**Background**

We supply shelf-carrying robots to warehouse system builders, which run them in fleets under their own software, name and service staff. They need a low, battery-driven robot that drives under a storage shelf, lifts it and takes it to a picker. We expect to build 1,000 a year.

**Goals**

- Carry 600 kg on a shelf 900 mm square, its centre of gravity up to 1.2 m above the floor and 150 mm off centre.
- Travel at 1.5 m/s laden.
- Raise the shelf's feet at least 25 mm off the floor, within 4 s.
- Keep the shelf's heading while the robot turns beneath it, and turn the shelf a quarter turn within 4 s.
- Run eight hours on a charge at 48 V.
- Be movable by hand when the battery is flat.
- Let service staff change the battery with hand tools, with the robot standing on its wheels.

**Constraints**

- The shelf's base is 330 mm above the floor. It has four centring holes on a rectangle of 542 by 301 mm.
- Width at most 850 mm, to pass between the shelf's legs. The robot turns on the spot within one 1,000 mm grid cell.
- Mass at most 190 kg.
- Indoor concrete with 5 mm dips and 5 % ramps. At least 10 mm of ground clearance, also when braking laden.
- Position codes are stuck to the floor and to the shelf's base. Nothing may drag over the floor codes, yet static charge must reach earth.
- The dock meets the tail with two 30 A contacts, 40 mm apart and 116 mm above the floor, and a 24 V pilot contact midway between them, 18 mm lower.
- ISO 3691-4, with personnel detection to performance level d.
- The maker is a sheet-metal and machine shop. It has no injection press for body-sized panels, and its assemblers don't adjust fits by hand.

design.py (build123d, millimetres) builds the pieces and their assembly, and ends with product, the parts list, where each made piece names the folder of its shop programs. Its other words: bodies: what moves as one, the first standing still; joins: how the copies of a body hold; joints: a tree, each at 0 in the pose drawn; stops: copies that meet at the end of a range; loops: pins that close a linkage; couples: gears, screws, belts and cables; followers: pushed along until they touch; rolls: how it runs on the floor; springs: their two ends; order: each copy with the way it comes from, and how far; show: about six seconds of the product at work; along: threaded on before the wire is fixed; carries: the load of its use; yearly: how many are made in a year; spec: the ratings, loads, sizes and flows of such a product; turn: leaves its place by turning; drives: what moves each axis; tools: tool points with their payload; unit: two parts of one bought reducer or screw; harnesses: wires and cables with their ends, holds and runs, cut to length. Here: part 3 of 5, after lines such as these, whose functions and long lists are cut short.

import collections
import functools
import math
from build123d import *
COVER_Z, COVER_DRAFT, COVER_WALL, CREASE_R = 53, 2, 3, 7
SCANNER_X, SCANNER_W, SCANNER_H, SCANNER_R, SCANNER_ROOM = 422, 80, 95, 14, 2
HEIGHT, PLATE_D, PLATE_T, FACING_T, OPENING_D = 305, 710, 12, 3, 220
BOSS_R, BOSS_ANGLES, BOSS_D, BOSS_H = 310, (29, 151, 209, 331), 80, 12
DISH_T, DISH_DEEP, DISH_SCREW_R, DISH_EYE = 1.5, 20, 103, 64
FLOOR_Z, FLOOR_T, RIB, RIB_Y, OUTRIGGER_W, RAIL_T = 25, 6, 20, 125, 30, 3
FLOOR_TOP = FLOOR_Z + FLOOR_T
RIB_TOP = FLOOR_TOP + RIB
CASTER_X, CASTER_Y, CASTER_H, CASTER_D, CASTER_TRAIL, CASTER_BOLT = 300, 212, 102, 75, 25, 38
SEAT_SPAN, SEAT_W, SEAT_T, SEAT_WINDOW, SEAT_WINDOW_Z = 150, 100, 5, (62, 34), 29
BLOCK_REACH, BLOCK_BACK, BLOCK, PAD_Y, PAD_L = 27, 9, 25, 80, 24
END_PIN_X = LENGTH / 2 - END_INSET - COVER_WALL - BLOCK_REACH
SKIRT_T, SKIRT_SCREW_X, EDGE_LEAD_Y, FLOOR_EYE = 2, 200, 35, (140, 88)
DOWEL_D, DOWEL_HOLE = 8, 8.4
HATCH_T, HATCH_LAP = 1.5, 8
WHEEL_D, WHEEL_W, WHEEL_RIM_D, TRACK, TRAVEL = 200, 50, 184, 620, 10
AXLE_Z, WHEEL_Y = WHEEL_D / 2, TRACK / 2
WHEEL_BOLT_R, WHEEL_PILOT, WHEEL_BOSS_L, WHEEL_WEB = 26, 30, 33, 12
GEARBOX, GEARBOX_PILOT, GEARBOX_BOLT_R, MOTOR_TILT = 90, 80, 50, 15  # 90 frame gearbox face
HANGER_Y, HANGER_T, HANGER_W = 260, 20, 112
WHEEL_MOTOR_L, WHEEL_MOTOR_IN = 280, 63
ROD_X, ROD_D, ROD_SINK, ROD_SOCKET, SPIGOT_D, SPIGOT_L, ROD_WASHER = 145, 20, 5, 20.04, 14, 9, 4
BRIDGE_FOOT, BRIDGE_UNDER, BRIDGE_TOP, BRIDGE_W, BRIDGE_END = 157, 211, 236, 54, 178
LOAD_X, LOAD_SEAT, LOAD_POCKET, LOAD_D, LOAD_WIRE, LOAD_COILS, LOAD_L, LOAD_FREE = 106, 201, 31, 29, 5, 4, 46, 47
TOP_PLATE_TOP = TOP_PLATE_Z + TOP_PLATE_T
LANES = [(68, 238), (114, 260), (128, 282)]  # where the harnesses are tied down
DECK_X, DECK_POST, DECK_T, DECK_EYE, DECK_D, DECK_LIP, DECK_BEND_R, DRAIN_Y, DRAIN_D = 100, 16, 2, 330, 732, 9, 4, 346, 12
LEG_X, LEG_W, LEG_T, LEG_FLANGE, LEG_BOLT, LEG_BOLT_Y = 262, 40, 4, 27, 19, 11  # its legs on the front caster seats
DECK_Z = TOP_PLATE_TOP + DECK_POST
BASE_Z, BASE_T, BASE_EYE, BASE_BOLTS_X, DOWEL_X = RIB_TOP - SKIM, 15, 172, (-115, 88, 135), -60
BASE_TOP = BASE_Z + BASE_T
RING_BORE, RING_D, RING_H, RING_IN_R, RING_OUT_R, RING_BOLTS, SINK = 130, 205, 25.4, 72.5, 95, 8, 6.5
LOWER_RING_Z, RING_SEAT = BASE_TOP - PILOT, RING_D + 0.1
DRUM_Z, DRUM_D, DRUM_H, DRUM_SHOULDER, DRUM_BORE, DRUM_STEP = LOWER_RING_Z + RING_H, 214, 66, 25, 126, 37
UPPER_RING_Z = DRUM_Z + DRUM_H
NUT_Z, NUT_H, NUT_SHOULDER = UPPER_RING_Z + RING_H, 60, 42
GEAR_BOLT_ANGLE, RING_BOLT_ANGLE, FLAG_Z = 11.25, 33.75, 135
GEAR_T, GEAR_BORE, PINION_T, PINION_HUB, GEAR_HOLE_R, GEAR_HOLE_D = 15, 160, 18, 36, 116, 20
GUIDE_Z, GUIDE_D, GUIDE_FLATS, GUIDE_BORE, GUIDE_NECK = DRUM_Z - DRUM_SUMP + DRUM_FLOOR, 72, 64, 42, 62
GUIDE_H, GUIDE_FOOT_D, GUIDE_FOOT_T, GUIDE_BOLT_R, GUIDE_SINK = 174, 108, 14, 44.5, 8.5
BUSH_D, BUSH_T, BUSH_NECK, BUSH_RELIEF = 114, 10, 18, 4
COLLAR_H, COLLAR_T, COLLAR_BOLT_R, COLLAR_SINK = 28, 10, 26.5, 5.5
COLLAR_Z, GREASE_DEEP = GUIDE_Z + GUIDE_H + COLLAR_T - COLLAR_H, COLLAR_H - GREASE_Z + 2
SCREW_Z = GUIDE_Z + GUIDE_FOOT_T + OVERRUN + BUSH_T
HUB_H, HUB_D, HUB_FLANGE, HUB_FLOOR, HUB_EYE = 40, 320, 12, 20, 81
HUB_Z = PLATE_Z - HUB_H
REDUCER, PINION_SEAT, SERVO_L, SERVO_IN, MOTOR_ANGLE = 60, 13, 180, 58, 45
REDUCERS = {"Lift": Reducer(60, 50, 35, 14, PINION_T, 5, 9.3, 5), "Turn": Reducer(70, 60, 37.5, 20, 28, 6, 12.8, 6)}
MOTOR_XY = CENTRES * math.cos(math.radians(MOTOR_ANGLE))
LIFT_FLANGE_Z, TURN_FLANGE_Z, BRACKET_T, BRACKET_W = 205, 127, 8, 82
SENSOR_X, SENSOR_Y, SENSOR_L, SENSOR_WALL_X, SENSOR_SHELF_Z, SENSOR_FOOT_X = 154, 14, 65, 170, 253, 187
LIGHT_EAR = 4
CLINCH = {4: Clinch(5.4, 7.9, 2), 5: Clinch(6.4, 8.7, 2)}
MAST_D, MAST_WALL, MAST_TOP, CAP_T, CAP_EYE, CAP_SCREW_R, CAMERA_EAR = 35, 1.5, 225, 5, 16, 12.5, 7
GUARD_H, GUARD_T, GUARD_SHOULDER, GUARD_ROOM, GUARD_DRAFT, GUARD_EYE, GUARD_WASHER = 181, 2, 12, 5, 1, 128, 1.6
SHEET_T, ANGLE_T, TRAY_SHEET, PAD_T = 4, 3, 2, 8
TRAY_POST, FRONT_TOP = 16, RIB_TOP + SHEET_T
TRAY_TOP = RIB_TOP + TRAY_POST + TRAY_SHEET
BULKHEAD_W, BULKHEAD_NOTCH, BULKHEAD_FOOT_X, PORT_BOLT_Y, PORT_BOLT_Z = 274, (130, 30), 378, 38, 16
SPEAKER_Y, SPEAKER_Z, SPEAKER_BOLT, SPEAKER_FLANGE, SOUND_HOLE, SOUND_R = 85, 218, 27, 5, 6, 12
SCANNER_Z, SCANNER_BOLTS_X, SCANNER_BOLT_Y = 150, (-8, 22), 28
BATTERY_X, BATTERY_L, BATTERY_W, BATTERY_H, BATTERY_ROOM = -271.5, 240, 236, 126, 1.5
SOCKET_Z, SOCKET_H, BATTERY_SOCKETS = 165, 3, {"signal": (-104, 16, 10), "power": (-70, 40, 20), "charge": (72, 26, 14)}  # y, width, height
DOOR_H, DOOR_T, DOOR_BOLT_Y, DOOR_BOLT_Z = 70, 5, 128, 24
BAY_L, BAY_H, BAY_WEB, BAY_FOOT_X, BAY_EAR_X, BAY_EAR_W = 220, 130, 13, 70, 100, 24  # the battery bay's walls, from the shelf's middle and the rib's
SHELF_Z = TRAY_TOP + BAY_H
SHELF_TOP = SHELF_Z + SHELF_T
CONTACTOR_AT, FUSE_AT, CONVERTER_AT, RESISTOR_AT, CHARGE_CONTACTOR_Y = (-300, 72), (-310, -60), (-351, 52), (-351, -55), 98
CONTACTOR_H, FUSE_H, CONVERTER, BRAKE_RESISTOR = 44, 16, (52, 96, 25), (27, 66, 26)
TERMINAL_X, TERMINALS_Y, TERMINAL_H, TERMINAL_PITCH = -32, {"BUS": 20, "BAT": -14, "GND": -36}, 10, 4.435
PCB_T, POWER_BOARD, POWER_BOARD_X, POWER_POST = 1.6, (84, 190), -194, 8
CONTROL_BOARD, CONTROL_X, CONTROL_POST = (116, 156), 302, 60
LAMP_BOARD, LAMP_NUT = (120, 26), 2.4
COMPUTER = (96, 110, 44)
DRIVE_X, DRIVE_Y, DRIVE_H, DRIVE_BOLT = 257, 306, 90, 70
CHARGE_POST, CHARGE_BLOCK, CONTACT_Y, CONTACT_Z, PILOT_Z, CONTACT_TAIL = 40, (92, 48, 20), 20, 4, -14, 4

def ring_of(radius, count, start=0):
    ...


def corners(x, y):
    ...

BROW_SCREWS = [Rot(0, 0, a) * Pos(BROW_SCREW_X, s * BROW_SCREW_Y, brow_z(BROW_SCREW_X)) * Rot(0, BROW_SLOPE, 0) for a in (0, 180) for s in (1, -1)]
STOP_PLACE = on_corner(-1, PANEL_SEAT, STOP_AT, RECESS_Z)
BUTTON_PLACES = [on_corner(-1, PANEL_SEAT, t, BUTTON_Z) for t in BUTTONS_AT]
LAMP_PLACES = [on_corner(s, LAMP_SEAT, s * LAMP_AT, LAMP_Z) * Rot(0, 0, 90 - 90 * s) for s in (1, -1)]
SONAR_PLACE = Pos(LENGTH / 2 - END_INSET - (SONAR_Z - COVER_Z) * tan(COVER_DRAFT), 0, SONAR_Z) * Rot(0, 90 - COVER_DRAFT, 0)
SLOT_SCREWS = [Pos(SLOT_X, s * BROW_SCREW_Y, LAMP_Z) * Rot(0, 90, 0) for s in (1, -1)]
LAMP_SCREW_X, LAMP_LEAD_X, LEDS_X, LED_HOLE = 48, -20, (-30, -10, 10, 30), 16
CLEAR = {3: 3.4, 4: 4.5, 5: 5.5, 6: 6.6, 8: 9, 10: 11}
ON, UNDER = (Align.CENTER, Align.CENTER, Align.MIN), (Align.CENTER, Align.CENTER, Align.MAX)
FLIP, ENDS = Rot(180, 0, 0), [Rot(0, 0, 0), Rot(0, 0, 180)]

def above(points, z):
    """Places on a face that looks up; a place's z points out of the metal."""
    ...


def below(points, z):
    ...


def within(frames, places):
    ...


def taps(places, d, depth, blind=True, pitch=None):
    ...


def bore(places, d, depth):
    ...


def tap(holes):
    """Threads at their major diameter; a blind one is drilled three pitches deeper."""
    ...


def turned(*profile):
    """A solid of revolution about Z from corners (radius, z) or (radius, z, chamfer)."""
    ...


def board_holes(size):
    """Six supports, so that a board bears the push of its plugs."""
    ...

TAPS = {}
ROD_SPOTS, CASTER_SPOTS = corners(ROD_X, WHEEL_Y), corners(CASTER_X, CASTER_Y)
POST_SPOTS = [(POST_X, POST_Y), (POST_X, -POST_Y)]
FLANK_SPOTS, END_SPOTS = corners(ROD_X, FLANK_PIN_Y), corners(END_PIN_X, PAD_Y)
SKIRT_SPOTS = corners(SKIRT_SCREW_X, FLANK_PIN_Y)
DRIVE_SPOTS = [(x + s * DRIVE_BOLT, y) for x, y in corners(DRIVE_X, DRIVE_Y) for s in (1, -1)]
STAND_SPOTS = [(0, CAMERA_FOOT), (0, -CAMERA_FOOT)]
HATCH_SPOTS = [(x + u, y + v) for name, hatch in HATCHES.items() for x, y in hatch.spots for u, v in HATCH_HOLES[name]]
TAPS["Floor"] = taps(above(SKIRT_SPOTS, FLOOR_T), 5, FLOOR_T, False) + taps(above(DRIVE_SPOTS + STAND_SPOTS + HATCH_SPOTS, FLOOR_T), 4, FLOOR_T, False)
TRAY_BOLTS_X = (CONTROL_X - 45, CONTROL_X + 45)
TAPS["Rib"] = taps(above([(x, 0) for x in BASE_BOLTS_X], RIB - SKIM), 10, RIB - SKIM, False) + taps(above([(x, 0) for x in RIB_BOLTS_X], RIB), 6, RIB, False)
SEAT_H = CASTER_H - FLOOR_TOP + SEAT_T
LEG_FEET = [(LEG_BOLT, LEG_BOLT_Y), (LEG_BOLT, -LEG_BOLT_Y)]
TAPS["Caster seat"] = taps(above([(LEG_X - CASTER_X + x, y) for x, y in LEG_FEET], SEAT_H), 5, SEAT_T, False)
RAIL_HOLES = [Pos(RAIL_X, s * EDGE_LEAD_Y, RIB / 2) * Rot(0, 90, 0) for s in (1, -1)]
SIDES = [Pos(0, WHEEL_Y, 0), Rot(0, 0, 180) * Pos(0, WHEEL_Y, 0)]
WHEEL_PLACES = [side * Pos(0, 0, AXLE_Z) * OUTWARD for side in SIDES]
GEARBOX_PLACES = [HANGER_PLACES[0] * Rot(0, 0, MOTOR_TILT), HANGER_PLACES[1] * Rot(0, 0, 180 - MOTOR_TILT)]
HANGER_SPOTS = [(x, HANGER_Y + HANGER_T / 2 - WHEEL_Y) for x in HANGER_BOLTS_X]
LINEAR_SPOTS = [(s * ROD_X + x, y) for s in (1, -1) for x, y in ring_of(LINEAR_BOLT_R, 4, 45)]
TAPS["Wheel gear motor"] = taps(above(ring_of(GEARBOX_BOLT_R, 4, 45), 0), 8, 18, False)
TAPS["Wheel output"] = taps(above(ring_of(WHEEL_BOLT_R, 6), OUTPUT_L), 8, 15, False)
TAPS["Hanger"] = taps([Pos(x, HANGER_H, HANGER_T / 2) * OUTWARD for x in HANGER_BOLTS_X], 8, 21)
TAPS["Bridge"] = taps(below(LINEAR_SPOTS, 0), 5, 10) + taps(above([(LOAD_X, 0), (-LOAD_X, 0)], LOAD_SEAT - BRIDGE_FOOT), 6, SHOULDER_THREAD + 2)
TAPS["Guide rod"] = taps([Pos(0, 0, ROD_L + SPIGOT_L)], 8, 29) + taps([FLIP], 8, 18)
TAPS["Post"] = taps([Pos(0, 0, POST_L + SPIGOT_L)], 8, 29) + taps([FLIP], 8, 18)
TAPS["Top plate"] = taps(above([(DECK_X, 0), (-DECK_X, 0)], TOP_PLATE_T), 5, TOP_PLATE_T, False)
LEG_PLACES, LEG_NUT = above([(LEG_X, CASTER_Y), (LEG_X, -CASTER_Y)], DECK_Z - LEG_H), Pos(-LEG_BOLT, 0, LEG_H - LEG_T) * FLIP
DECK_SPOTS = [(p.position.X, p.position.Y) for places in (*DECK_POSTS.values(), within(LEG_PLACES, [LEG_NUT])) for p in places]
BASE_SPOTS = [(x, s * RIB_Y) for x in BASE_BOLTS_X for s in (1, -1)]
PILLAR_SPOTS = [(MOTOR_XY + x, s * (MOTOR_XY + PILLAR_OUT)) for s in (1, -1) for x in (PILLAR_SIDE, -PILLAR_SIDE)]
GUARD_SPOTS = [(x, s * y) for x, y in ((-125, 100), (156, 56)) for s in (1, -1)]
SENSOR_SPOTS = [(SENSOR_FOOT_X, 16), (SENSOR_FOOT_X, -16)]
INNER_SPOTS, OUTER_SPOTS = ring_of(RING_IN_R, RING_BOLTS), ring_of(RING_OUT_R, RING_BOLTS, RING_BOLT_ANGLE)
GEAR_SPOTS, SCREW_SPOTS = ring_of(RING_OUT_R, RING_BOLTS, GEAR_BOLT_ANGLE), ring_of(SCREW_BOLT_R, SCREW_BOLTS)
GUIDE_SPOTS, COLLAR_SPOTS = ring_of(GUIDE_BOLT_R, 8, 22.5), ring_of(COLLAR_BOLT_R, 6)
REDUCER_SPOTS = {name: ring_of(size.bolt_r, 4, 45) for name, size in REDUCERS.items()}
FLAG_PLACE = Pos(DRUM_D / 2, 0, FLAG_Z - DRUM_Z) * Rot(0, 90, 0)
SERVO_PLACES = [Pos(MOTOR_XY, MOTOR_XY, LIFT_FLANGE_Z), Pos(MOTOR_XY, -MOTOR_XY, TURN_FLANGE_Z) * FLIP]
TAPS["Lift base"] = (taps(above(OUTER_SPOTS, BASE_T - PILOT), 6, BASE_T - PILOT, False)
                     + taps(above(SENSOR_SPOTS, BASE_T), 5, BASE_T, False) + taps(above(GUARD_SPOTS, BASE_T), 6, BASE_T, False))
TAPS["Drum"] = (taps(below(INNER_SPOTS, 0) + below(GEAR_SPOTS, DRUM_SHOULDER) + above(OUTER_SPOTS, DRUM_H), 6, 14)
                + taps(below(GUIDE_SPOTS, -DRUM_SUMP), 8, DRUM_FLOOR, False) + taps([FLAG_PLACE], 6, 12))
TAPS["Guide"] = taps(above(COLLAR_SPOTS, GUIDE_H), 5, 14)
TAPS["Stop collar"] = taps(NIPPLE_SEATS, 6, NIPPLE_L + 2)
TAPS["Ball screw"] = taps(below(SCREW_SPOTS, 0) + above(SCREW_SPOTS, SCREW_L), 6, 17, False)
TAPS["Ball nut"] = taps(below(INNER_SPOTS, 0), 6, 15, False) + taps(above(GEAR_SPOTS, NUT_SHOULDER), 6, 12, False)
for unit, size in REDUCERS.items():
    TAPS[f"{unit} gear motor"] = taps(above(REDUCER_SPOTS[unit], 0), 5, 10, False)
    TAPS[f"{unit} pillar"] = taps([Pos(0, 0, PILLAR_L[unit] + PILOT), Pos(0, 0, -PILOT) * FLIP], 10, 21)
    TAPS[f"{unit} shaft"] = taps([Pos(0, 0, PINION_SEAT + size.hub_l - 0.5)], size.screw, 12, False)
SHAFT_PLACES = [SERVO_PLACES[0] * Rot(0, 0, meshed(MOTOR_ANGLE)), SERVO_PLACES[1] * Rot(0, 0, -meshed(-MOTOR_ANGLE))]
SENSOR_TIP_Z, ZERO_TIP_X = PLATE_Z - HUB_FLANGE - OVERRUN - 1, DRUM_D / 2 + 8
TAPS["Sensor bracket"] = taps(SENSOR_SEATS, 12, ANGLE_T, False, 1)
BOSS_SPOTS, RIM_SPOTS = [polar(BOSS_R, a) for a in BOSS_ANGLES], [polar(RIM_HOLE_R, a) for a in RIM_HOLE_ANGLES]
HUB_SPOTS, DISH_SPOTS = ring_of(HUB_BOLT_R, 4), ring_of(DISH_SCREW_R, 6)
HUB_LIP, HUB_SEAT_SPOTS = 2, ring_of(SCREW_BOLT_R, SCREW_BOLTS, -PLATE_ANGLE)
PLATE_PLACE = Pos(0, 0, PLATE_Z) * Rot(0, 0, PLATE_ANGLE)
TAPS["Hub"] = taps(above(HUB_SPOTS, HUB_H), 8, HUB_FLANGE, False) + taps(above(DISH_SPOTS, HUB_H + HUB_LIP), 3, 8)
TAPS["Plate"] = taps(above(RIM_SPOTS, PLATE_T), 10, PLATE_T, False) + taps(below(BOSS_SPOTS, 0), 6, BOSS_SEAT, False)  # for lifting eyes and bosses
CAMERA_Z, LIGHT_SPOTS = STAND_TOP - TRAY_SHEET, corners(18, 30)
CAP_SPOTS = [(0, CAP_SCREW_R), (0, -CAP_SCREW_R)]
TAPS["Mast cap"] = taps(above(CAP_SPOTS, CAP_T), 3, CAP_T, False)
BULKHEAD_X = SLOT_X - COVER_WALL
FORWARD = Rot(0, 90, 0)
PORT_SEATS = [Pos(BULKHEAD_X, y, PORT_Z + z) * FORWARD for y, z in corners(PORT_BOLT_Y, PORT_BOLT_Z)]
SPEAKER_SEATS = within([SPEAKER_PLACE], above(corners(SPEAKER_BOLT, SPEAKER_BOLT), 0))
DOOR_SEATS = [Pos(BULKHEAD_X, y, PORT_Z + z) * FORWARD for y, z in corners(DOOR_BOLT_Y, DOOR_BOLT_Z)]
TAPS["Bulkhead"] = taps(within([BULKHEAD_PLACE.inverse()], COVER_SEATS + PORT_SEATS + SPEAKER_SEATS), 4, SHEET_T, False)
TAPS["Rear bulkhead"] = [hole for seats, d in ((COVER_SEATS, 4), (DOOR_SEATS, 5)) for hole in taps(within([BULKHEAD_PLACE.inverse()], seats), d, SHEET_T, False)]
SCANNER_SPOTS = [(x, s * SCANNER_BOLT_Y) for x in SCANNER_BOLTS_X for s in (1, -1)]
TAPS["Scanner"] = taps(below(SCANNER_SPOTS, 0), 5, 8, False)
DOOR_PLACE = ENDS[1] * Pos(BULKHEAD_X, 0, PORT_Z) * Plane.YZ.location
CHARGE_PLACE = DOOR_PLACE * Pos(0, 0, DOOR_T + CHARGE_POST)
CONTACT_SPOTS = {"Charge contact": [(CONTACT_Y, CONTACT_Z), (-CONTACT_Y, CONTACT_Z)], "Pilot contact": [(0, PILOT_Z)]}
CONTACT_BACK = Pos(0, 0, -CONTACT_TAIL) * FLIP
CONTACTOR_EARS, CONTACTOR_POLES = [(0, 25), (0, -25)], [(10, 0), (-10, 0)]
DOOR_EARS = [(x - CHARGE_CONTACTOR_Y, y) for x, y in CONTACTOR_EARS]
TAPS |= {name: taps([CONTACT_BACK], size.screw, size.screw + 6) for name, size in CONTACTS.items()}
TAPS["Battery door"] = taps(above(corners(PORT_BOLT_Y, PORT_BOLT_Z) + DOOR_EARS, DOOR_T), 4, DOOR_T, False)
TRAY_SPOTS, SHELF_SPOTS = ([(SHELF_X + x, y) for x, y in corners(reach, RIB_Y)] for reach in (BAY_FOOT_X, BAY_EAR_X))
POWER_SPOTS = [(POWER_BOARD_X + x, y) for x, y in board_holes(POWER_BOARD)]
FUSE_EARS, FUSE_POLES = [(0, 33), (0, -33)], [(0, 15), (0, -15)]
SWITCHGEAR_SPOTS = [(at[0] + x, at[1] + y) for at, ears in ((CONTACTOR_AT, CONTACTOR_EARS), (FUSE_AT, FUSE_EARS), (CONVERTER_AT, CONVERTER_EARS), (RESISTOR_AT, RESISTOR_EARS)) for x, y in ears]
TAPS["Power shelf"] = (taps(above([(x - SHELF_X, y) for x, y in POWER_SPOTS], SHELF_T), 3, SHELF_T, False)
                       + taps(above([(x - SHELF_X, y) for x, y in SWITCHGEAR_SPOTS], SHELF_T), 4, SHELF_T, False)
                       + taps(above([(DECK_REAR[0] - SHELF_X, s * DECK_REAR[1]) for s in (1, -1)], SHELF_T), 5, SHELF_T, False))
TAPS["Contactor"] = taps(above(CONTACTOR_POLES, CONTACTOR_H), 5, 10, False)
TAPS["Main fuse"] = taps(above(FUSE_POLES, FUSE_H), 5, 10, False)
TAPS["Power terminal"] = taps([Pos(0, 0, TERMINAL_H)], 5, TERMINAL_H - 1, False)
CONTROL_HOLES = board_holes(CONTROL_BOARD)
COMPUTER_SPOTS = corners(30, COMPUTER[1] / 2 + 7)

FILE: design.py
FRONT_TRAY_SPOTS = [(x - CONTROL_X, s * RIB_Y) for x in TRAY_BOLTS_X for s in (1, -1)]
TAPS["Electronics tray"] = taps(above(CONTROL_HOLES, SHEET_T), 3, SHEET_T, False) + taps(above(COMPUTER_SPOTS, SHEET_T), 4, SHEET_T, False)


def make_electronics_tray():
    with BuildPart() as tray:
        with BuildSketch():
            RectangleRounded(CONTROL_BOARD[0] + 8, BULKHEAD_W, 8)
            RectangleRounded(76, 96, 8, mode=Mode.SUBTRACT)
            with Locations((0, 98), (0, -98)):
                RectangleRounded(90, 30, 8, mode=Mode.SUBTRACT)
        extrude(amount=SHEET_T)
        bore(above(FRONT_TRAY_SPOTS, SHEET_T), CLEAR[6], SHEET_T)
        tap(TAPS["Electronics tray"])
    return tray.part


def make_computer():
    length, width, height = COMPUTER
    with BuildPart() as computer:
        Box(length, width, height - 6, align=ON)
        Box(length - 20, width + 28, 3, align=ON)
        with GridLocations(0, 10, 1, 11):
            Box(length, 3, height, align=ON)
        for y in (40, -40):
            with Locations((length / 2, y, 20)):
                Cylinder(4, 17, rotation=(0, 90, 0), align=ON)
            with Locations((length / 2 + 18, y, 14)):
                Cylinder(4.5, 80, align=ON)
        bore(above(COMPUTER_SPOTS, 3), CLEAR[4], 3)
    return computer.part


DRIVE_SOCKETS = {"supply": -48, "control": -20, "motor": 16, "feedback": 46}


def make_servo_drive():
    with BuildPart() as drive:
        Box(128, 34, DRIVE_H - 4, align=ON)
        with Locations((0, 17, 42), (0, -17, 42)), GridLocations(12, 0, 9, 1):
            Box(6, 6, 64, mode=Mode.SUBTRACT)
        Box(2 * DRIVE_BOLT + 12, 34, 3, align=ON)
        with Locations(*[(x, 0) for x in DRIVE_SOCKETS.values()]):
            Box(22, 12, DRIVE_H, align=ON)
        bore(above([(DRIVE_BOLT, 0), (-DRIVE_BOLT, 0)], 3), CLEAR[4], 3)
    return drive.part


def circuit_board(size, holes):
    with BuildPart() as board:
        with BuildSketch():
            Rectangle(*size)
            with Locations(*holes):
                Circle(1.6, mode=Mode.SUBTRACT)
        extrude(amount=PCB_T)
    return board.part


POWER_HOLES = [(x - POWER_BOARD_X, y) for x, y in POWER_SPOTS]
SOCKET_PEG = (-25.4, -54.7)  # of the brake resistor's socket
LAMP_HOLES = [(LAMP_SCREW_X, 0), (-LAMP_SCREW_X, 0)]


def make_power_board():
    with BuildPart() as board:
        add(circuit_board(POWER_BOARD, POWER_HOLES))
        with Locations(*[(TERMINAL_X, y) for y in TERMINALS_Y.values()]), GridLocations(TERMINAL_PITCH, TERMINAL_PITCH, 3, 3):
            Cylinder(1.85 / 2, PCB_T, align=ON, mode=Mode.SUBTRACT)
        bore(above([SOCKET_PEG], PCB_T), 1.8, PCB_T)
    return board.part


def make_control_board():
    return circuit_board(CONTROL_BOARD, CONTROL_HOLES)


def make_lamp_board():
    return circuit_board(LAMP_BOARD, LAMP_HOLES)


STOP_L, BUTTON_L, SONAR_L = 32, 24, 32


def make_stop_button():
    """Mushroom head for an IEC 60947 panel hole of 22 mm."""
    return turned((0, -STOP_L), (10, -STOP_L), (10, -14), (11, -14), (11, 0), (15, 0), (15, 5), (10, 6), (10, 12), (20, 12), (20, 19, 1.5), (11, 22), (0, 22.5))


def make_button():
    return turned((0, -BUTTON_L), (7, -BUTTON_L), (7, -14), (8, -14), (8, 0), (9.5, 0), (9.5, 2, 1), (6, 2), (6, 4, 1), (0, 4))


def make_release_switch():
    """Key switch that frees the wheel brakes, in the tail's recess"""
    with BuildPart() as switch:
        add(make_button())
        with Locations((0, 0, 4)):
            Box(1.5, 7, 8, align=UNDER, mode=Mode.SUBTRACT)
    return switch.part


def make_rescue_socket():
    """Takes 24 V for the brakes when the battery is flat, beside the key switch"""
    with BuildPart() as inlet:
        add(make_button())
        bore([Pos(0, 0, 4)], 9, 9)
        with Locations((2, 0, -5), (-2, 0, -5)):
            Cylinder(0.6, 6, align=ON)
    return inlet.part


def make_sonar():
    return turned((0, -SONAR_L), (8, -SONAR_L), (8, -14), (9, -14), (9, 0), (11, 0), (11, 1.5, 0.6), (7, 1.5), (7, 0.5), (0, 0.5))


def make_tie_mount():
    with BuildPart() as mount:
        Box(19, 19, 1.5, align=ON)
        Box(10, 6, 5, align=ON)
        with Locations((0, 0, 1.5)):
            Box(5, 8, 2, align=ON, mode=Mode.SUBTRACT)
    return mount.part


# ---------------------------------------------------------------- standard parts
def make_screw(standard, d, length):
    key = {"ISO4762": {3: 2.5, 4: 3, 5: 4, 6: 5, 8: 6, 10: 8}}.get(standard, {3: 2, 4: 2.5, 5: 3, 6: 4, 8: 5, 10: 6})[d]
    cap = {3: 5.5, 4: 7, 5: 8.5, 6: 10, 8: 13, 10: 16}[d] / 2
    head = {"ISO4762": [(d / 2, 0), (cap, 0), (cap, d, d / 12), (0, d)],
            "ISO7380": [(d / 2, 0), (0.95 * d, 0), (0.95 * d, 0.08 * d), (0.75 * d, 0.35 * d), (0.42 * d, 0.55 * d), (0, 0.55 * d)],
            "ISO10642": [(d / 2, -0.62 * d), (1.12 * d, 0), (0, 0)]}[standard]
    with BuildPart() as screw:
        add(turned((0, -length), (d / 2, -length, d / 10), *head))
        with BuildSketch(Plane.XY.offset(head[-1][1])):
            RegularPolygon(key / 2, 6, major_radius=False)
        extrude(amount=-0.45 * d, mode=Mode.SUBTRACT)
    return screw.part


def make_nut(d, flats, height):
    with BuildPart() as nut:
        with BuildSketch():
            RegularPolygon(flats / 2, 6, major_radius=False)
            Circle(d / 2, mode=Mode.SUBTRACT)
        extrude(amount=height)
    return nut.part


def make_lock_nut(d, flats, height, overall):
    with BuildPart() as nut:
        add(make_nut(d, flats, height))
        add(turned((d / 2, height), (0.47 * flats, height), (0.4 * flats, overall), (d / 2, overall)))
    return nut.part


def make_dowel(length, d=DOWEL_D):
    return turned((0, 0), (d / 2, 0, d / 10), (d / 2, length, d / 10), (0, length))


def make_clinch_nut(thread):
    size = CLINCH[thread]
    return turned((thread / 2, -0.9), (size.hole / 2, -0.9), (size.hole / 2, 0), (size.d / 2, 0), (size.d / 2, size.height), (thread / 2, size.height))


SPACERS = {"Deck spacer": (5, 8, DECK_POST, 8), "Rear deck spacer": (5, 8, DECK_Z - SHELF_TOP, 6), "Charge spacer": (4, 7, CHARGE_POST, 5),
           "Tray spacer": (6, 10, TRAY_POST, 12), "Power spacer": (3, 5.5, POWER_POST, 4), "Control spacer": (3, 5.5, CONTROL_POST, 4)}  # thread, flats, length, stud
for spacer, (thread, flats, length, stud) in SPACERS.items():
    TAPS[spacer] = taps([Pos(0, 0, length)], thread, min(2.6 * thread, length - 1.5), False)


def make_spacer(name):
    d, flats, length, stud = SPACERS[name]
    with BuildPart() as spacer:
        with BuildSketch():
            RegularPolygon(flats / 2, 6, major_radius=False)
        extrude(amount=length)
        Cylinder(d / 2, stud, align=UNDER)
        tap(TAPS[name])
    return spacer.part


# ---------------------------------------------------------------- where the copies stand
def raised(places, z):
    return [place * Pos(0, 0, z) for place in places]


CASTER_PLACES = above(CASTER_SPOTS, CASTER_H)
BRIDGE_PLACES, LOAD_SPOTS = raised(SIDES, BRIDGE_FOOT), corners(LOAD_X, WHEEL_Y)
BLOCK_PLACES = ([Pos(x, y, RIB_TOP) * Rot(0, 0, math.copysign(90, y)) for x, y in FLANK_SPOTS]
                + within(ENDS, above([(END_PIN_X, PAD_Y), (END_PIN_X, -PAD_Y)], RIB_TOP)))
RING_PLACES = [Pos(0, 0, LOWER_RING_Z), Pos(0, 0, UPPER_RING_Z)]
GEAR_PLACES = within([Rot(0, 0, GEAR_BOLT_ANGLE)], [Pos(0, 0, NUT_Z + NUT_SHOULDER), Pos(0, 0, DRUM_Z + DRUM_SHOULDER) * FLIP])
WASHER_PLACES = [place * Pos(0, 0, PINION_SEAT + size.hub_l) for place, size in zip(SHAFT_PLACES, REDUCERS.values())]
SENSOR_PLACES = [*above([(SENSOR_X, SENSOR_Y), (SENSOR_X, -SENSOR_Y)], SENSOR_TIP_Z), Pos(ZERO_TIP_X, 0, FLAG_Z) * Rot(0, -90, 0)]
DRIVE_PLACES = [Pos(x, y, FLOOR_TOP) * ENDS[x < 0] for x, y in corners(DRIVE_X, DRIVE_Y)]  # lift, left wheel, right wheel, turn
CONTROL_SPOTS = [(CONTROL_X + x, y) for x, y in board_holes(CONTROL_BOARD)]
POWER_Z, CONTROL_Z = SHELF_TOP + POWER_POST, FRONT_TOP + CONTROL_POST
FRONT_TRAY, BATTERY_PLACE, FUSE_PLACE = Pos(CONTROL_X, 0, FRONT_TOP), Pos(BATTERY_X, 0, TRAY_TOP), Pos(*FUSE_AT, SHELF_TOP)
ALL_LAMPS, STOP_PLACES = within(ENDS, LAMP_PLACES), within(ENDS, [STOP_PLACE])
RELEASE_PLACE, RESCUE_PLACE = within(ENDS[1:], BUTTON_PLACES)
CONTACT_PLACES, PILOT_PLACES = (within([CHARGE_PLACE], above(spots, 0)) for spots in CONTACT_SPOTS.values())
CONTACTOR_PLACES = [DOOR_PLACE * Pos(-CHARGE_CONTACTOR_Y, 0, DOOR_T), Pos(*CONTACTOR_AT, SHELF_TOP)]
TERMINAL_PLACES = above([(POWER_BOARD_X + TERMINAL_X, y) for y in TERMINALS_Y.values()], POWER_Z + PCB_T)
CHARGE_POLES, MAIN_POLES = (within([place], above(CONTACTOR_POLES, CONTACTOR_H)) for place in CONTACTOR_PLACES)
FUSE_STUDS, BOARD_POLES = within([FUSE_PLACE], above(FUSE_POLES, FUSE_H)), raised(TERMINAL_PLACES, TERMINAL_H)
LUG = 1

# All screws that clamp metal to metal are set with medium thread locker.
SCREWS = {
    "caster": ("ISO4762 M8x20", within(CASTER_PLACES, above(corners(CASTER_BOLT, CASTER_BOLT), SEAT_T))),
    "rod foot": ("ISO10642 M8x35", below(ROD_SPOTS, FLOOR_Z)),
    "post foot": ("ISO10642 M8x20", below(POST_SPOTS, FLOOR_Z)),
    "top plate": ("ISO4762 M8x30", above([*ROD_SPOTS[:2], *POST_SPOTS, *ROD_SPOTS[2:]], TOP_PLATE_TOP + ROD_WASHER)),
    "linear bearing": ("ISO4762 M5x16", within(BRIDGE_PLACES, below(LINEAR_SPOTS, -8))),
    "hanger": ("ISO4762 M8x35", within(SIDES, above(HANGER_SPOTS, BRIDGE_TOP - 9))),

    "gearbox": ("ISO4762 M8x25", within(GEARBOX_PLACES, above(ring_of(GEARBOX_BOLT_R, 4, 45), HANGER_T - 9))),
    "wheel": ("ISO4762 M8x45", within(WHEEL_PLACES, above(ring_of(WHEEL_BOLT_R, 6), WHEEL_BOSS_L - WHEEL_W / 2))),
    "outer ring": ("ISO4762 M6x30", within(RING_PLACES, above(OUTER_SPOTS, RING_H - SINK))),
    "inner ring": ("ISO4762 M6x30", within(RING_PLACES, below(INNER_SPOTS, SINK))),
    "gear": ("ISO4762 M6x20", within(GEAR_PLACES, above(ring_of(RING_OUT_R, RING_BOLTS), GEAR_T - SINK))),
    "flag": ("ISO4762 M6x10", [Pos(0, 0, DRUM_Z) * FLAG_PLACE]),
    "guide": ("ISO4762 M8x20", above(GUIDE_SPOTS, GUIDE_Z + GUIDE_FOOT_T - GUIDE_SINK)),
    "collar": ("ISO4762 M5x16", above(COLLAR_SPOTS, COLLAR_Z + COLLAR_H - COLLAR_SINK)),
    "bush": ("ISO4762 M6x16", below(SCREW_SPOTS, SCREW_Z - BUSH_T + SINK)),
    "hub": ("ISO4762 M6x25", above(SCREW_SPOTS, HUB_Z + HUB_FLOOR - SINK)),
    "base": ("ISO4762 M10x30", above(BASE_SPOTS, BASE_TOP)),
    "reducer": ("ISO10642 M5x16", [p for place, spots in zip(SERVO_PLACES, REDUCER_SPOTS.values()) for p in within([place], above(spots, BRACKET_T))]),
    "lift pinion": ("ISO4762 M5x12", raised(WASHER_PLACES[:1], 2)),
    "turn pinion": ("ISO4762 M6x12", raised(WASHER_PLACES[1:], 2)),
    "pillar": ("ISO10642 M10x30", below(PILLAR_SPOTS, BASE_Z)),
    "bracket": ("ISO4762 M10x20", above(PILLAR_SPOTS[:2], LIFT_FLANGE_Z + BRACKET_T) + above(PILLAR_SPOTS[2:], TURN_FLANGE_Z)),
    "sensor bracket": ("ISO4762 M5x12", above(SENSOR_SPOTS, BASE_TOP + ANGLE_T)),
    "guard": ("ISO4762 M6x16", above(GUARD_SPOTS, BASE_TOP + GUARD_T + GUARD_WASHER)),
    "plate": ("ISO4762 M8x16", within([PLATE_PLACE], above(HUB_SPOTS, PLATE_T - 7))),
    "boss": ("ISO4762 M6x20", within([PLATE_PLACE], above(BOSS_SPOTS, PLATE_T + FACING_T + BOSS_H - SINK))),
    "dish": ("ISO7380 M3x8", within([PLATE_PLACE], above(DISH_SPOTS, HUB_LIP + DISH_T))),
    "deck": ("ISO7380 M5x8", above(DECK_SPOTS, DECK_Z + DECK_T)),
    "skirt": ("ISO7380 M5x8", below(SKIRT_SPOTS, FLOOR_Z - SKIRT_T)),
    "hatch": ("ISO7380 M4x8", below(HATCH_SPOTS, FLOOR_Z - HATCH_T)),
    "brow": ("ISO7380 M4x8", BROW_SCREWS),
    "slot": ("ISO7380 M4x8", within(ENDS, SLOT_SCREWS)),
    "stand": ("ISO7380 M4x8", above(STAND_SPOTS, FLOOR_TOP + TRAY_SHEET)),
    "floor camera": ("ISO7380 M4x8", below(LIGHT_SPOTS, CAMERA_Z - LIGHT_EAR)),
    "shelf camera": ("ISO7380 M3x12", above(CAP_SPOTS, MAST_TOP + CAMERA_EAR)),
    "scanner": ("ISO7380 M5x8", below([(SCANNER_X + x, y) for x, y in SCANNER_SPOTS], SCANNER_Z - ANGLE_T)),
    "scanner bracket": ("ISO7380 M4x8", raised(PORT_SEATS, ANGLE_T)),
    "speaker": ("ISO7380 M4x8", raised(SPEAKER_SEATS, SPEAKER_FLANGE)),
    "drive": ("ISO7380 M4x8", above(DRIVE_SPOTS, FLOOR_TOP + 3)),
    "computer": ("ISO7380 M4x8", within([FRONT_TRAY], above(COMPUTER_SPOTS, 3))),
    "switchgear": ("ISO7380 M4x8", above(SWITCHGEAR_SPOTS, SHELF_TOP + 4)),
    "bulkhead": ("ISO4762 M6x12", above(corners(BULKHEAD_FOOT_X, RIB_Y), RIB_TOP + SHEET_T)),
    "tray": ("ISO4762 M6x12", within([FRONT_TRAY], above(FRONT_TRAY_SPOTS, 0))),
    "bay wall": ("ISO4762 M6x12", above(TRAY_SPOTS, TRAY_TOP + TRAY_SHEET)),
    "shelf": ("ISO7380 M5x10", above(SHELF_SPOTS, SHELF_TOP)),
    "deck leg": ("ISO7380 M5x8", within(LEG_PLACES, above(LEG_FEET, LEG_T))),
    "charge block": ("ISO4762 M4x25", within([CHARGE_PLACE], above(corners(PORT_BOLT_Y, PORT_BOLT_Z), CHARGE_BLOCK[2]))),
    "contact": ("ISO4762 M6x10", within(CONTACT_PLACES, below([(0, 0)], -CONTACT_TAIL - LUG))),
    "pilot": ("ISO7380 M4x8", within(PILOT_PLACES, below([(0, 0)], -CONTACT_TAIL - LUG))),
    "door": ("ISO4762 M5x12", within(ENDS[1:], raised(DOOR_SEATS, DOOR_T))),
    "charge contactor": ("ISO7380 M4x8", within([DOOR_PLACE], above(DOOR_EARS, DOOR_T + 4))),
    "charge pole": ("ISO7380 M5x8", raised(CHARGE_POLES, LUG)),
    "switch pole": ("ISO7380 M5x8", raised(MAIN_POLES + FUSE_STUDS + BOARD_POLES, LUG)),
    "power board": ("ISO7380 M3x6", above(POWER_SPOTS, POWER_Z + PCB_T)),
    "control board": ("ISO7380 M3x6", above(CONTROL_SPOTS, CONTROL_Z + PCB_T)),
    "lamp": ("ISO7380 M3x12", within(ALL_LAMPS, above(LAMP_HOLES, 0))),
}
HEADS = {"ISO4762": "Cap screw", "ISO7380": "Button screw", "ISO10642": "Sunk screw"}


def screw_name(size):
    standard, thread = size.split()
    return f"{HEADS[standard]} {thread}"


def copies(piece, places):
    return [place * piece for place in places]


def screws_of(size):
    standard, thread = size.split()
    return copies(make_screw(standard, *map(int, thread[1:].split("x"))), [p for kind, places in SCREWS.values() if kind == size for p in places])


def named(piece, *numbers):
    return [f"{piece}-{n}" for n in numbers]


def every(piece, count):
    return named(piece, *range(1, count + 1))


def screws(use, half=None):
    """The names and places of the screws of one use, or of their first (1) or second (2) half."""
    size, places = SCREWS[use]
    first = sum(len(p) for kind, p in list(SCREWS.values())[:list(SCREWS).index(use)] if kind == size)
    found = [(f"{screw_name(size)}-{first + k + 1}", place) for k, place in enumerate(places)]
    return dict(found if half is None else found[(half - 1) * len(found) // 2:half * len(found) // 2])


# ---------------------------------------------------------------- wiring
# BAT, 48 V: the battery's plug, through the 70 A main fuse, to the main contactor, and through a 5 A fuse to the converter and the precharge relay.
# BUS, 48 V, 6 A at laden speed, 56 A with all four drives at their rating, 92 A for half a second at the wheels' peak torque:
#   main contactor to the power board, and through 25 A (wheels, XT60) and 15 A (lift, turn, XT30) fuses to the drives.
# A chopper loads BUS with the brake resistor from 57.1 V down to 56.1 V. The resistor's thermal switch, in the same plug, feeds the coils of the main contactor and
#   the precharge relay: hot or unplugged, it parts BUS from the battery. The controller reads the chopper (IDLE), and opens both for good after 2 s without a pause.
# Charging, 30 A: tail contacts through the charge contactor to the battery's charge socket. The dock feeds that coil through the pilot contact,
#   so the contacts are dead off the dock and a flat battery charges; an auxiliary contact reports the contactor (DOCKED).
# +24V, 3 A of 6.3 A, fused at 4 A: converter, to the control board, computer, scanner, sensors, lamps, coils and the drives' logic and brakes.
# Each drive reaches its motor by a phase harness and by a screened encoder and brake cable; drives, computer and battery share one CAN bus.
# Stop channels A (plus) and B (minus) each run through both stop buttons and all four bumper edges to a self-holding relay, which only the reset button pulls in again.
# Either relay opens SAFE_A and SAFE_B, the torque enables of lift and turn. RUN follows these and the scanner's two field outputs, and so stops the wheels alone.
# The wheels stop in category 1: without RUN their drives brake at 0.7 m/s2 (2.15 s and 1.6 m from full speed), and 2.65 s later two timed relays open
#   STO_A and STO_B, which closes the brakes at rest. After a button or a bumper these relays also hold the main contactor's COIL so long.
# The scanner picks its field from both wheels' encoder outputs: 2.1 m ahead of the nose at 1.5 m/s, down to 0.1 m below 0.3 m/s and in a spin, clear of a shelf's legs.
#   The controller names one case: EMPTY (the body's width), LADEN (the shelf's) or BACK (no field ahead, and allowed only from rest to 0.3 m/s astern).
#   The scanner's outer field and the sonar slow the robot before that.
# Recovery: the key switch opens stop channel A and, once both timed relays have dropped, feeds the wheel brakes (RELEASE, 0.6 A, fused at 1 A)
#   from +24V or from the rescue socket, past the controller and the drives' logic.
LOGIC_NETS = ["+24V", "GND", "CANH", "CANL"]
SERVO_NETS = [*LOGIC_NETS, "SAFE_A", "SAFE_B"]
WHEEL_NETS = {side: ["STO_A", "STO_B", "RUN_A", "RELEASE", f"{side.upper()}_A", f"{side.upper()}_B"] for side in ("Left", "Right")}
LINK_NETS = ["+24V", "GND", "COIL", "MAIN", "PRE", "IDLE", "CANH", "CANL", "WAKE_A", "WAKE_B"]
NOSE_NETS = ["FEED", "LOOP_A", "GND", "LOOP_B", "+24V", "LAMP", "+24V", "LAMP", "WAKE_A", "WAKE_B", "RESET", "FEED", "+24V", "GND", "SONAR"]
TAIL_NETS = ["LOOP_A", "STOP_A", "LOOP_B", "STOP_B", "+24V", "LAMP", "+24V", "LAMP", "DOCKED", "GND", "HAND", "FREE", "RESCUE", "GND"]
FIELD_CASES = ["EMPTY", "LADEN", "BACK"]
SCANNER_NETS = ["+24V", "GND", "FIELD_A", "FIELD_B", "MONITOR", *FIELD_CASES, *WHEEL_NETS["Left"][4:], *WHEEL_NETS["Right"][4:]]
CONVERTER_NETS, RESISTOR_NETS = ["AUX", "GND", "RAW24", "GND"], ["CHOP", "DUMP", "COIL", "COOL"]
SENSOR_NETS = [net for signal in ("TOP", "BOTTOM", "ZERO") for net in ("+24V", "GND", signal)]
COLOURS = {"+24V": "red", "GND": "black", "CANH": "yellow", "CANL": "green", "LAMP": "blue", "AUX": "brown", "RAW24": "red", **dict.fromkeys(["COIL", "COOL", "SAFE_A", "SAFE_B", "STO_A", "STO_B", "RUN_A"], "orange")}
EAST, WEST, NORTH, SOUTH, RISE, FALL = (1, 0, 0), (-1, 0, 0), (0, 1, 0), (0, -1, 0), (0, 0, 1), (0, 0, -1)
HARNESSES, TIE_MOUNTS, TIE_JOINS = [], [], []


def end(on, by, at, out, **more):
    return {"on": on, "by": by, "at": at, "out": out, **more}


def end_at(on, by, place, **more):
    return end(on, by, place.position, Plane(place).z_dir, row=Plane(place).x_dir, **more)


def lug(on, size, place, out):
    return end(on, f"ring M{size}", place.position, out, row=Plane(place).z_dir)


def socket(board, reference, **more):
    return {"board": f"{board} board-1", "ref": reference, **more}


def battery_socket(use, by, **more):
    return end("Battery-1", by, (BATTERY_X - BATTERY_L / 2 - SOCKET_H, BATTERY_SOCKETS[use][0], SOCKET_Z), WEST, row=NORTH, **more)


def mounted(on, place, bundle):
    """A tie on an adhesive mount, for a bundle of that diameter along the place's x."""
    TIE_MOUNTS.append(place)
    TIE_JOINS.append([f"Tie mount-{len(TIE_MOUNTS)}", on, "glue"])
    return {"tie": TIE_JOINS[-1][0], "at": (place * Pos(0, 0, 5.2 + bundle / 2)).position, "along": Plane(place).x_dir}


def lane(side, number, bundle):
    """The three ties that lead a bundle over a top plate."""
    x, y = LANES[number]
    return {name: {"tie": f"Top plate-{1 + (side < 0)}", "at": (way * x, side * y, TOP_PLATE_TOP + 0.2 + bundle / 2), "along": EAST} for name, way in (("fore", 1), ("middle", 0), ("aft", -1))}


def run(*stations, cover=None):
    """Ends, holds and points in turn; each stretch gets its cut length in harness()."""
    return {"via": list(stations), **({"cover": cover} if cover else {})}


def harness(name, ends, runs, holds=None, after="@Tail", **contents):
    lengths = iter(FREE_LENGTHS.get(name, ()))
    for stretch in runs:
        stretch["via"] = [item for station in stretch["via"][:-1] for item in ((station, next(lengths, 0)) if isinstance(station, str) else (station,))] + stretch["via"][-1:]
    HARNESSES.append({"name": name, "after": after, "ends": ends, "holds": holds or {}, "runs": runs, **contents})


def signals(nets, source, target, first=1, size="AWG24", amps=0.1, onto=1):
    loads = {"+24V": amps, "GND": amps, "RELEASE": 0.3, **dict.fromkeys(["HAND", "FREE", "RESCUE"], 0.6)}
    return [[net, f"{source}.{first + k}", f"{target}.{onto + k}", f"{size} {COLOURS.get(net, 'white')}", loads.get(net, 0.1)] for k, net in enumerate(nets)]


FREE_LENGTHS = {
    "Battery lead": [245, 63, 160], "Fuse to contactor": [105], "Converter feed": [73], "Bus feed": [77], "Main coil": [85], "Converter": [165],
    "Brake resistor": [145], "Charge plus": [51], "Charge lead": [135, 90], "Charge coil": [120, 170],
    "Lift supply": [255, 115, 115, 205], "Lift phases": [110, 135], "Lift feedback": [275],
    "Left supply": [100, 265], "Left phases": [175], "Left feedback": [215], "Right supply": [100, 265], "Right phases": [175], "Right feedback": [215],
    "Turn supply": [255, 115, 115, 205], "Turn phases": [135, 135], "Turn feedback": [275], "Left drives": [100, 105, 135, 190, 129, 129, 215],
    "Right drives": [140, 105, 150, 170, 129, 129, 215], "Power link": [160, 225, 69, 69, 155, 160, 140, 230],
    "Nose": [90, 130, 75, 135, 170, 175, 200, 185, 115, 130], "Front": [75, 75, 28, 140, 46, 205],
    "Tail": [170, 90, 95, 75, 75, 110, 120, 235, 69, 69, 255, 140, 180, 120, 115, 180, 90, 150, 185],
    "Lift sensors": [65, 100, 100, 65], "Shelf camera": [264, 125, 125], "Floor camera": [63, 125, 125], "Scanner data": [228], "Scanner supply": [95],
    "Computer": [130], "Speaker": [150],
}

# Shelf and door are wired on the bench, each lug before its screw.
HEAVY, CHARGING, ON_SHELF, ON_DOOR = "AWG8 silicone", "AWG10 silicone", "@power board", "Pilot clip-1"
harness("Battery lead", {"a": battery_socket("power", "SB50", amps=75, after="@door"), "plus": lug("Main fuse-1", 5, FUSE_STUDS[1], SOUTH), "minus": lug("Power terminal-3", 5, BOARD_POLES[2], WEST)},
        [run("a", (-450, -95, 163), (-442, -145, 160), (-400, -165, 165), (-365, -150, 200), "shelf"), run("shelf", (-305, -112, 218), "plus"), run("shelf", (-285, -112, 214), (-262, -60, 220), "minus")],
        {"shelf": {"tie": "Power shelf-1", "at": (-324, -RIB_Y - 10, SHELF_TOP + 6), "along": (0.87, 0.5, 0)}}, ON_SHELF,
        wires=[["PACK", "a.1", "plus.1", f"{HEAVY} red", 58], ["GND", "a.2", "minus.1", f"{HEAVY} black", 58]])
harness("Fuse to contactor", {"a": lug("Main fuse-1", 5, FUSE_STUDS[0], NORTH), "b": lug("Contactor-2", 5, MAIN_POLES[1], SOUTH)}, [run("a", "b")], after=ON_SHELF,
        wires=[["BAT", "a.1", "b.1", f"{HEAVY} red", 56]])
harness("Converter feed", {"a": lug("Main fuse-1", 5, FUSE_STUDS[0], (0.8, 0.6, 0)), "b": lug("Power terminal-2", 5, BOARD_POLES[1], WEST)}, [run("a", "b")], after=ON_SHELF,
        wires=[["BAT", "a.1", "b.1", f"{HEAVY} red", 2]])
harness("Bus feed", {"a": lug("Contactor-2", 5, MAIN_POLES[0], (0.3, -0.95, 0)), "b": lug("Power terminal-1", 5, BOARD_POLES[0], WEST)}, [run("a", "b")], after=ON_SHELF,
        wires=[["BUS", "a.1", "b.1", f"{HEAVY} red", 56]])
harness("Main coil", {"a": socket("Power", "J9"), "b": end("Contactor-2", "lead", (CONTACTOR_AT[0] + 19, CONTACTOR_AT[1], SHELF_TOP + 24), EAST)},
        [run("a", (-235, 46, 244), (-258, 66, 234), "b")], after=ON_SHELF, wires=signals(["COOL", "MAIN"], "a", "b"))
harness("Converter", {"a": socket("Power", "J8"), "b": end("Converter-1", "lead", (CONVERTER_AT[0] + 20, CONVERTER_AT[1] + CONVERTER[1] / 2, SHELF_TOP + 12), NORTH)},
        [run("a", (-236, 68, 252), (-268, 100, 232), (-312, 118, 218), "b", cover="sleeve")], after=ON_SHELF,
        wires=[[net, f"a.{k}", f"b.{k}", f"AWG20 {COLOURS[net]}", amps] for k, (net, amps) in enumerate(zip(CONVERTER_NETS, (1.7, 1.7, 3, 3)), 1)])
# The resistor takes 21 A for a second at a laden stop: 5 A as heat goes, at three stops a minute.
harness("Brake resistor", {"a": socket("Power", "J10"), "b": end("Brake resistor-1", "lead", (RESISTOR_AT[0] + BRAKE_RESISTOR[0] / 2, RESISTOR_AT[1] - 5, SHELF_TOP + 17), (0.8, 0, 0.6))},
        [run("a", (-240, -62, 264), (-300, -60, 246), "b", cover="twisted")], after=ON_SHELF,
        wires=[[net, f"a.{k}", f"b.{k}", f"AWG16 silicone {colour}", amps] for k, (net, colour, amps) in enumerate(zip(RESISTOR_NETS, ("black", "red", "orange", "orange"), (5, 5, 0.25, 0.25)), 1)])
harness("Charge plus", {"a": lug("Charge contact-2", 6, CONTACT_PLACES[1] * CONTACT_BACK, NORTH), "b": {**lug("Contactor-1", 5, CHARGE_POLES[0], SOUTH), "after": "@charging"}},
        [run("a", "b")], after=ON_DOOR, wires=[["DOCK", "a.1", "b.1", f"{CHARGING} red", 30]])
harness("Charge lead", {"a": battery_socket("charge", "XT90", after="@door"), "minus": lug("Charge contact-1", 6, CONTACT_PLACES[0] * CONTACT_BACK, RISE),
                        "plus": {**lug("Contactor-1", 5, CHARGE_POLES[1], RISE), "after": "@charging"}},
        [run("a", (-442, 55, 165), (-440, 0, 158), "minus"), run("a", (-440, 86, 166), (-448, 105, 148), "plus")], after=ON_DOOR,
        wires=[["GND", "a.1", "minus.1", f"{CHARGING} black", 30], ["CHARGE", "a.2", "plus.1", f"{CHARGING} red", 30]])
harness("Charge coil", {"a": end("Contactor-1", "JST PH 2", (CONTACTOR_PLACES[0] * Pos(0, -19, 26)).position, FALL, row=NORTH, keyed="by length", after="@charging"),
                        "pilot": lug("Pilot contact-1", 4, PILOT_PLACES[0] * CONTACT_BACK, FALL), "minus": lug("Charge contact-1", 6, CONTACT_PLACES[0] * CONTACT_BACK, FALL)},
        [run("a", (-428, 80, 72), (-432, 20, 72), "pilot"), run("a", (-426, 80, 68), (-430, -6, 68), "minus")], after=ON_DOOR,
        wires=[["PILOT", "a.1", "pilot.1", "AWG24 white", 0.2], ["GND", "a.2", "minus.1", "AWG24 black", 0.2]])


def drive_socket(n, use, by, **more):
    return end_at(f"Servo drive-{n}", by, DRIVE_PLACES[n - 1] * Pos(DRIVE_SOCKETS[use], 0, DRIVE_H), **more)


FEEDBACK = [("+5V", "red"), ("0V", "black"), ("A+", "green"), ("A-", "yellow"), ("B+", "white"), ("B-", "grey"), ("Z+", "pink"), ("Z-", "violet"), ("BRAKE+", "brown"), ("BRAKE-", "blue")]
for n, name, motor, side in ((1, "Lift", "Lift gear motor-1", 1), (2, "Left", "Wheel gear motor-1", 1), (3, "Right", "Wheel gear motor-2", -1), (4, "Turn", "Turn gear motor-1", -1)):
    mirror_y = lambda *points: [(x, side * y, z) for x, y, z in points]
    if "Wheel" in motor:
        size, amps = "AWG14 silicone", 18
        leads = [GEARBOX_PLACES[side < 0] * Pos(WHEEL_MOTOR_L, 0, z - WHEEL_MOTOR_IN) * FORWARD for z in (12, -12)]
        ways = mirror_y((-308, 240, 188), (-285, 295, 180)), mirror_y((-322, 205, 186), (-330, 260, 180), (-310, 300, 168))
        supply = [*mirror_y((-212, 90, 262), (-224, 100, 245), (-228, 102, 220)), "shelf", *mirror_y((-222, 190, 228), (-210, 280, 205))]
        ties, seat = {"shelf": mounted("Power shelf-1", Pos(-228, side * 110, SHELF_TOP) * Rot(0, 0, 90), 7.5)}, {}
    else:
        size, amps = "AWG16 silicone", 10
        leads = [SERVO_PLACES[side < 0] * Pos(SERVO_L, y, -SERVO_IN) * FORWARD for y in (12, -12)]
        ways = [*mirror_y((318, 160, 140)), "seat", *mirror_y((275, 280, 160))], mirror_y((342, 145, 168), (315, 225, 176), (304, 285, 170))
        seat = {"seat": mounted(f"Caster seat-{n}", Pos(CASTER_X, side * CASTER_Y, FLOOR_TOP + SEAT_H) * Rot(0, 0, 90), 7)}
        supply, ties = [*mirror_y((-178, 105, 264), (-172, 215, 266), (-160, 255, 266)), "aft", "middle", "fore", *mirror_y((165, 266, 260), (200, 295, 210))], lane(side, 1, 6)
    harness(f"{name} supply", {"a": socket("Power", f"J{n + 2}", keyed="either way round"), "b": drive_socket(n, "supply", "XT60")}, [run("a", *supply, "b", cover="twisted")], ties,
            wires=[["GND", "a.1", "b.1", f"{size} black", amps], [name.upper(), "a.2", "b.2", f"{size} red", amps]])
    harness(f"{name} phases", {"a": end_at(motor, "lead", leads[0]), "b": drive_socket(n, "motor", "MR60")}, [run("a", *ways[0], "b", cover="orange braid")], seat,
            wires=[[phase, f"a.{k}", f"b.{k}", f"{size} {colour}", amps] for k, (phase, colour) in enumerate(zip("UVW", ("red", "yellow", "blue")), 1)])
    harness(f"{name} feedback", {"a": end_at(motor, "lead", leads[1]), "b": drive_socket(n, "feedback", "Micro-Fit 2x5")}, [run("a", *ways[1], "b")],
            cables=[{"kind": "10x0.14 screened robot cable", "d": 5.9, "from": "a", "to": "b",
                     "cores": [[net, str(k), str(k), colour, 0.3 if "BRAKE" in net else 0.05] for k, (net, colour) in enumerate(FEEDBACK, 1)]}])

MOTOR_TOPS = {1: ("Lift gear motor-1", LIFT_FLANGE_Z - SERVO_IN + 29), -1: ("Turn gear motor-1", TURN_FLANGE_Z + SERVO_IN + 29)}


def over_motor(side, x, angle, bundle):
    motor, top = MOTOR_TOPS[side]
    return mounted(motor, Pos(x, side * MOTOR_XY, top) * Rot(0, 0, side * angle), bundle)


for side, name, reference, front, rear in ((1, "Left", "J5", 1, 2), (-1, "Right", "J6", 4, 3)):
    top = MOTOR_TOPS[side][1]
    harness(f"{name} drives", {"a": socket("Control", reference, keyed="by length"), "front": drive_socket(front, "control", "Micro-Fit 2x6"), "rear": drive_socket(rear, "control", "Micro-Fit 2x6")},
            [run("a", (275, side * 68, top - 10), "motor", "fork", cover="twisted"), run("fork", (237, side * 295, 172), "front", cover="twisted"),
             run("fork", (215, side * 275, 240), (175, side * 284, 262), "fore", "middle", "aft", (-175, side * 284, 260), (-228, side * 303, 205), "rear", cover="twisted")],
            {"motor": over_motor(side, 252, 100, 6), "fork": {"at": (240, side * 215, top + 8), "along": NORTH}, **lane(side, 2, 5.5)},
            wires=signals(SERVO_NETS, "a", "front", amps=0.7) + signals(LOGIC_NETS, "front", "rear", amps=0.35) + signals(WHEEL_NETS[name], "a", "rear", 7, onto=5))


def to_the_rear(side, bundle):
    """From the control board over a motor and a top plate: the stations and their ties."""
    stations = ["a", (250, side * 58, MOTOR_TOPS[side][1] - 4), "motor", (170, side * 195, 245), (120, side * 240, 266), "fore", "middle", "aft"]
    return stations, {"motor": over_motor(side, 215, 120, bundle), **lane(side, 0, bundle)}


way, ties = to_the_rear(-1, 6.5)
harness("Power link", {"a": socket("Control", "J1"), "power": socket("Power", "J7"), "bms": battery_socket("signal", "JST XH 4")},
        [run(*way, (-135, -232, 266), (-153, -195, 260), "split", cover="twisted"), run("split", (-160, -55, 258), "power", cover="braid"),
         run("split", (-175, -146, 228), (-200, -147, 192), "wall", (-345, -147, 174), (-395, -146, 170), (-418, -125, 166), "bms", cover="twisted")],
        {**ties, "split": {"at": (-155, -160, 255), "along": NORTH}, "wall": mounted("Bay wall-2", Pos(-240, -RIB_Y - BAY_WEB - TRAY_SHEET / 2, SHELF_Z - 24) * Rot(90, 0, 0), 4)}, "@door",
        wires=signals(LINK_NETS[:6], "a", "power", size="AWG22", amps=3) + signals(LINK_NETS[6:], "a", "bms", 7))


def cover_ends(n):
    """The stop button and both lamps of the nose (1) or the tail (2)."""
    return {"stop": end_at(f"Stop button-{n}", "JST XH 4", STOP_PLACES[n - 1] * Pos(0, 0, -STOP_L) * FLIP), **{f"lamp{k}": {"board": f"Lamp board-{2 * n - 2 + k}", "ref": "J1"} for k in (1, 2)}}


def behind(name, by, place):
    return end_at(name, by, place * Pos(0, 0, -BUTTON_L) * FLIP)


def bumper_wiring(n, nets, source):
    """Both stop channels, from the source through the two bumper edges of one end and back to the board."""
    frame, way = ENDS[n - 1], 3 - 2 * n
    ends = {f"edge{k}": end_at(f"Bumper edge-{2 * n - 2 + k}", "JST PH 4", frame * Pos(0, 0, FLOOR_TOP) * RAIL_HOLES[k - 1] * FLIP, keyed="either way round") for k in (1, 2)}
    runs = [run("floor", (way * 428, side * 6, 39), (way * 436, side * 30, 41), f"edge{k}") for k, side in ((1, way), (2, -way))]
    wires = [[*wire, "AWG24 orange", 0.05] for pin, channel in ((1, "A"), (3, "B")) for wire in (
        (f"EDGE_{channel}", f"{source}.{pin + 1}", f"edge1.{pin}"), (f"LINK_{channel}", f"edge1.{pin + 1}", f"edge2.{pin}"), (nets[pin], f"edge2.{pin + 1}", f"a.{pin + 1}"))]
    return ends, runs, {"floor": mounted("Floor-1", frame * Pos(412, 0, FLOOR_TOP), 4)}, wires


ON_WALL = Rot(0, -90, 90)

# The nose is wired and tested on the bench, and parts from the chassis at one plug pair behind the bulkhead's right edge.
PAIR = mounted("Bulkhead-1", Pos(BULKHEAD_X - SHEET_T, -124, 238) * ON_WALL, 7)
harness("Nose", {"pair": end(PAIR["tie"], "Micro-Fit 2x8", PAIR["at"], SOUTH, row=RISE, mates="Front.pair", after="@Nose"), **cover_ends(1),
                 **{f"button{k}": behind(f"Button-{k}", "solder", place) for k, place in enumerate(BUTTON_PLACES, 1)}, "sonar": end_at("Sonar-1", "lead", SONAR_PLACE * Pos(0, 0, -SONAR_L) * FLIP)},
        [run("pair", (380, -168, 226), "corner", cover="braid"), run("corner", (352, -180, 160), (332, -200, 190), (338, -214, 212), "lamp2", cover="twisted"),
         run("corner", (360, -192, 146), "stop", cover="twisted"), run("corner", (345, -205, 150), (334, -245, 142), "button1", cover="twisted"),
         run("corner", (335, -205, 150), (316, -270, 142), "button2", cover="twisted"),
         run("corner", (392, -168, 140), (440, -142, 112), "right", "left", (440, 142, 112), (400, 160, 150), "top", (362, 180, 228), (340, 205, 216), "lamp1", cover="twisted"),
         run("right", (440, -45, 114), (422, -16, 126), "sonar", cover="twisted")],
        {"corner": {"at": (372, -176, 182), "along": RISE}, "top": mounted("Nose-1", Pos(BULKHEAD_X, 155, 210) * Rot(0, -90, 0), 3),
         **{name: mounted("Nose-1", SONAR_PLACE * Pos(24, y, -COVER_WALL) * FLIP * Rot(0, 0, 90), 4) for name, y in (("right", -95), ("left", 95))}}, "Front right lamp lens-1",
        wires=[[net, f"pair.{k}", f"stop.{k}", "AWG24 orange", 0.05] for k, net in enumerate(("FEED", "EDGE_A", "GND", "EDGE_B"), 1)]
        + [wire for name, first, last in (("lamp1", 5, 6), ("lamp2", 7, 8), ("button2", 9, 10), ("button1", 11, 12), ("sonar", 13, 15)) for wire in signals(NOSE_NETS[first - 1:last], "pair", name, first)])

ends, runs, holds, wires = bumper_wiring(1, NOSE_NETS, "pair")
harness("Front", {"a": socket("Control", "J2"), "pair": end(PAIR["tie"], "Micro-Fit 2x8", PAIR["at"], NORTH, row=RISE, mates="Nose.pair"), **ends},
        [*runs, run("a", "fan", cover="braid"), run("fan", (350, -12, 212), (374, -45, 236), "wall", "pair", cover="braid"),
         run("fan", (358, 0, 176), (370, 0, 150), (380, 0, 122), (402, 0, 112), (416, 0, 90), (402, 0, 55), "floor", cover="braid")],
        {**holds, "fan": {"at": (344, 0, 160), "along": RISE}, "wall": mounted("Bulkhead-1", Pos(BULKHEAD_X - SHEET_T, -72, PAIR["at"].Z) * ON_WALL, 7.5)}, "Bumper edge-4",
        wires=wires + [[NOSE_NETS[k - 1], f"a.{k}", f"pair.{k}", "AWG24 orange", 0.05] for k in (1, 3)] + signals(NOSE_NETS[4:], "a", "pair", 5, onto=5))

ends, runs, holds, wires = bumper_wiring(2, TAIL_NETS, "stop")
way, ties = to_the_rear(1, 7)
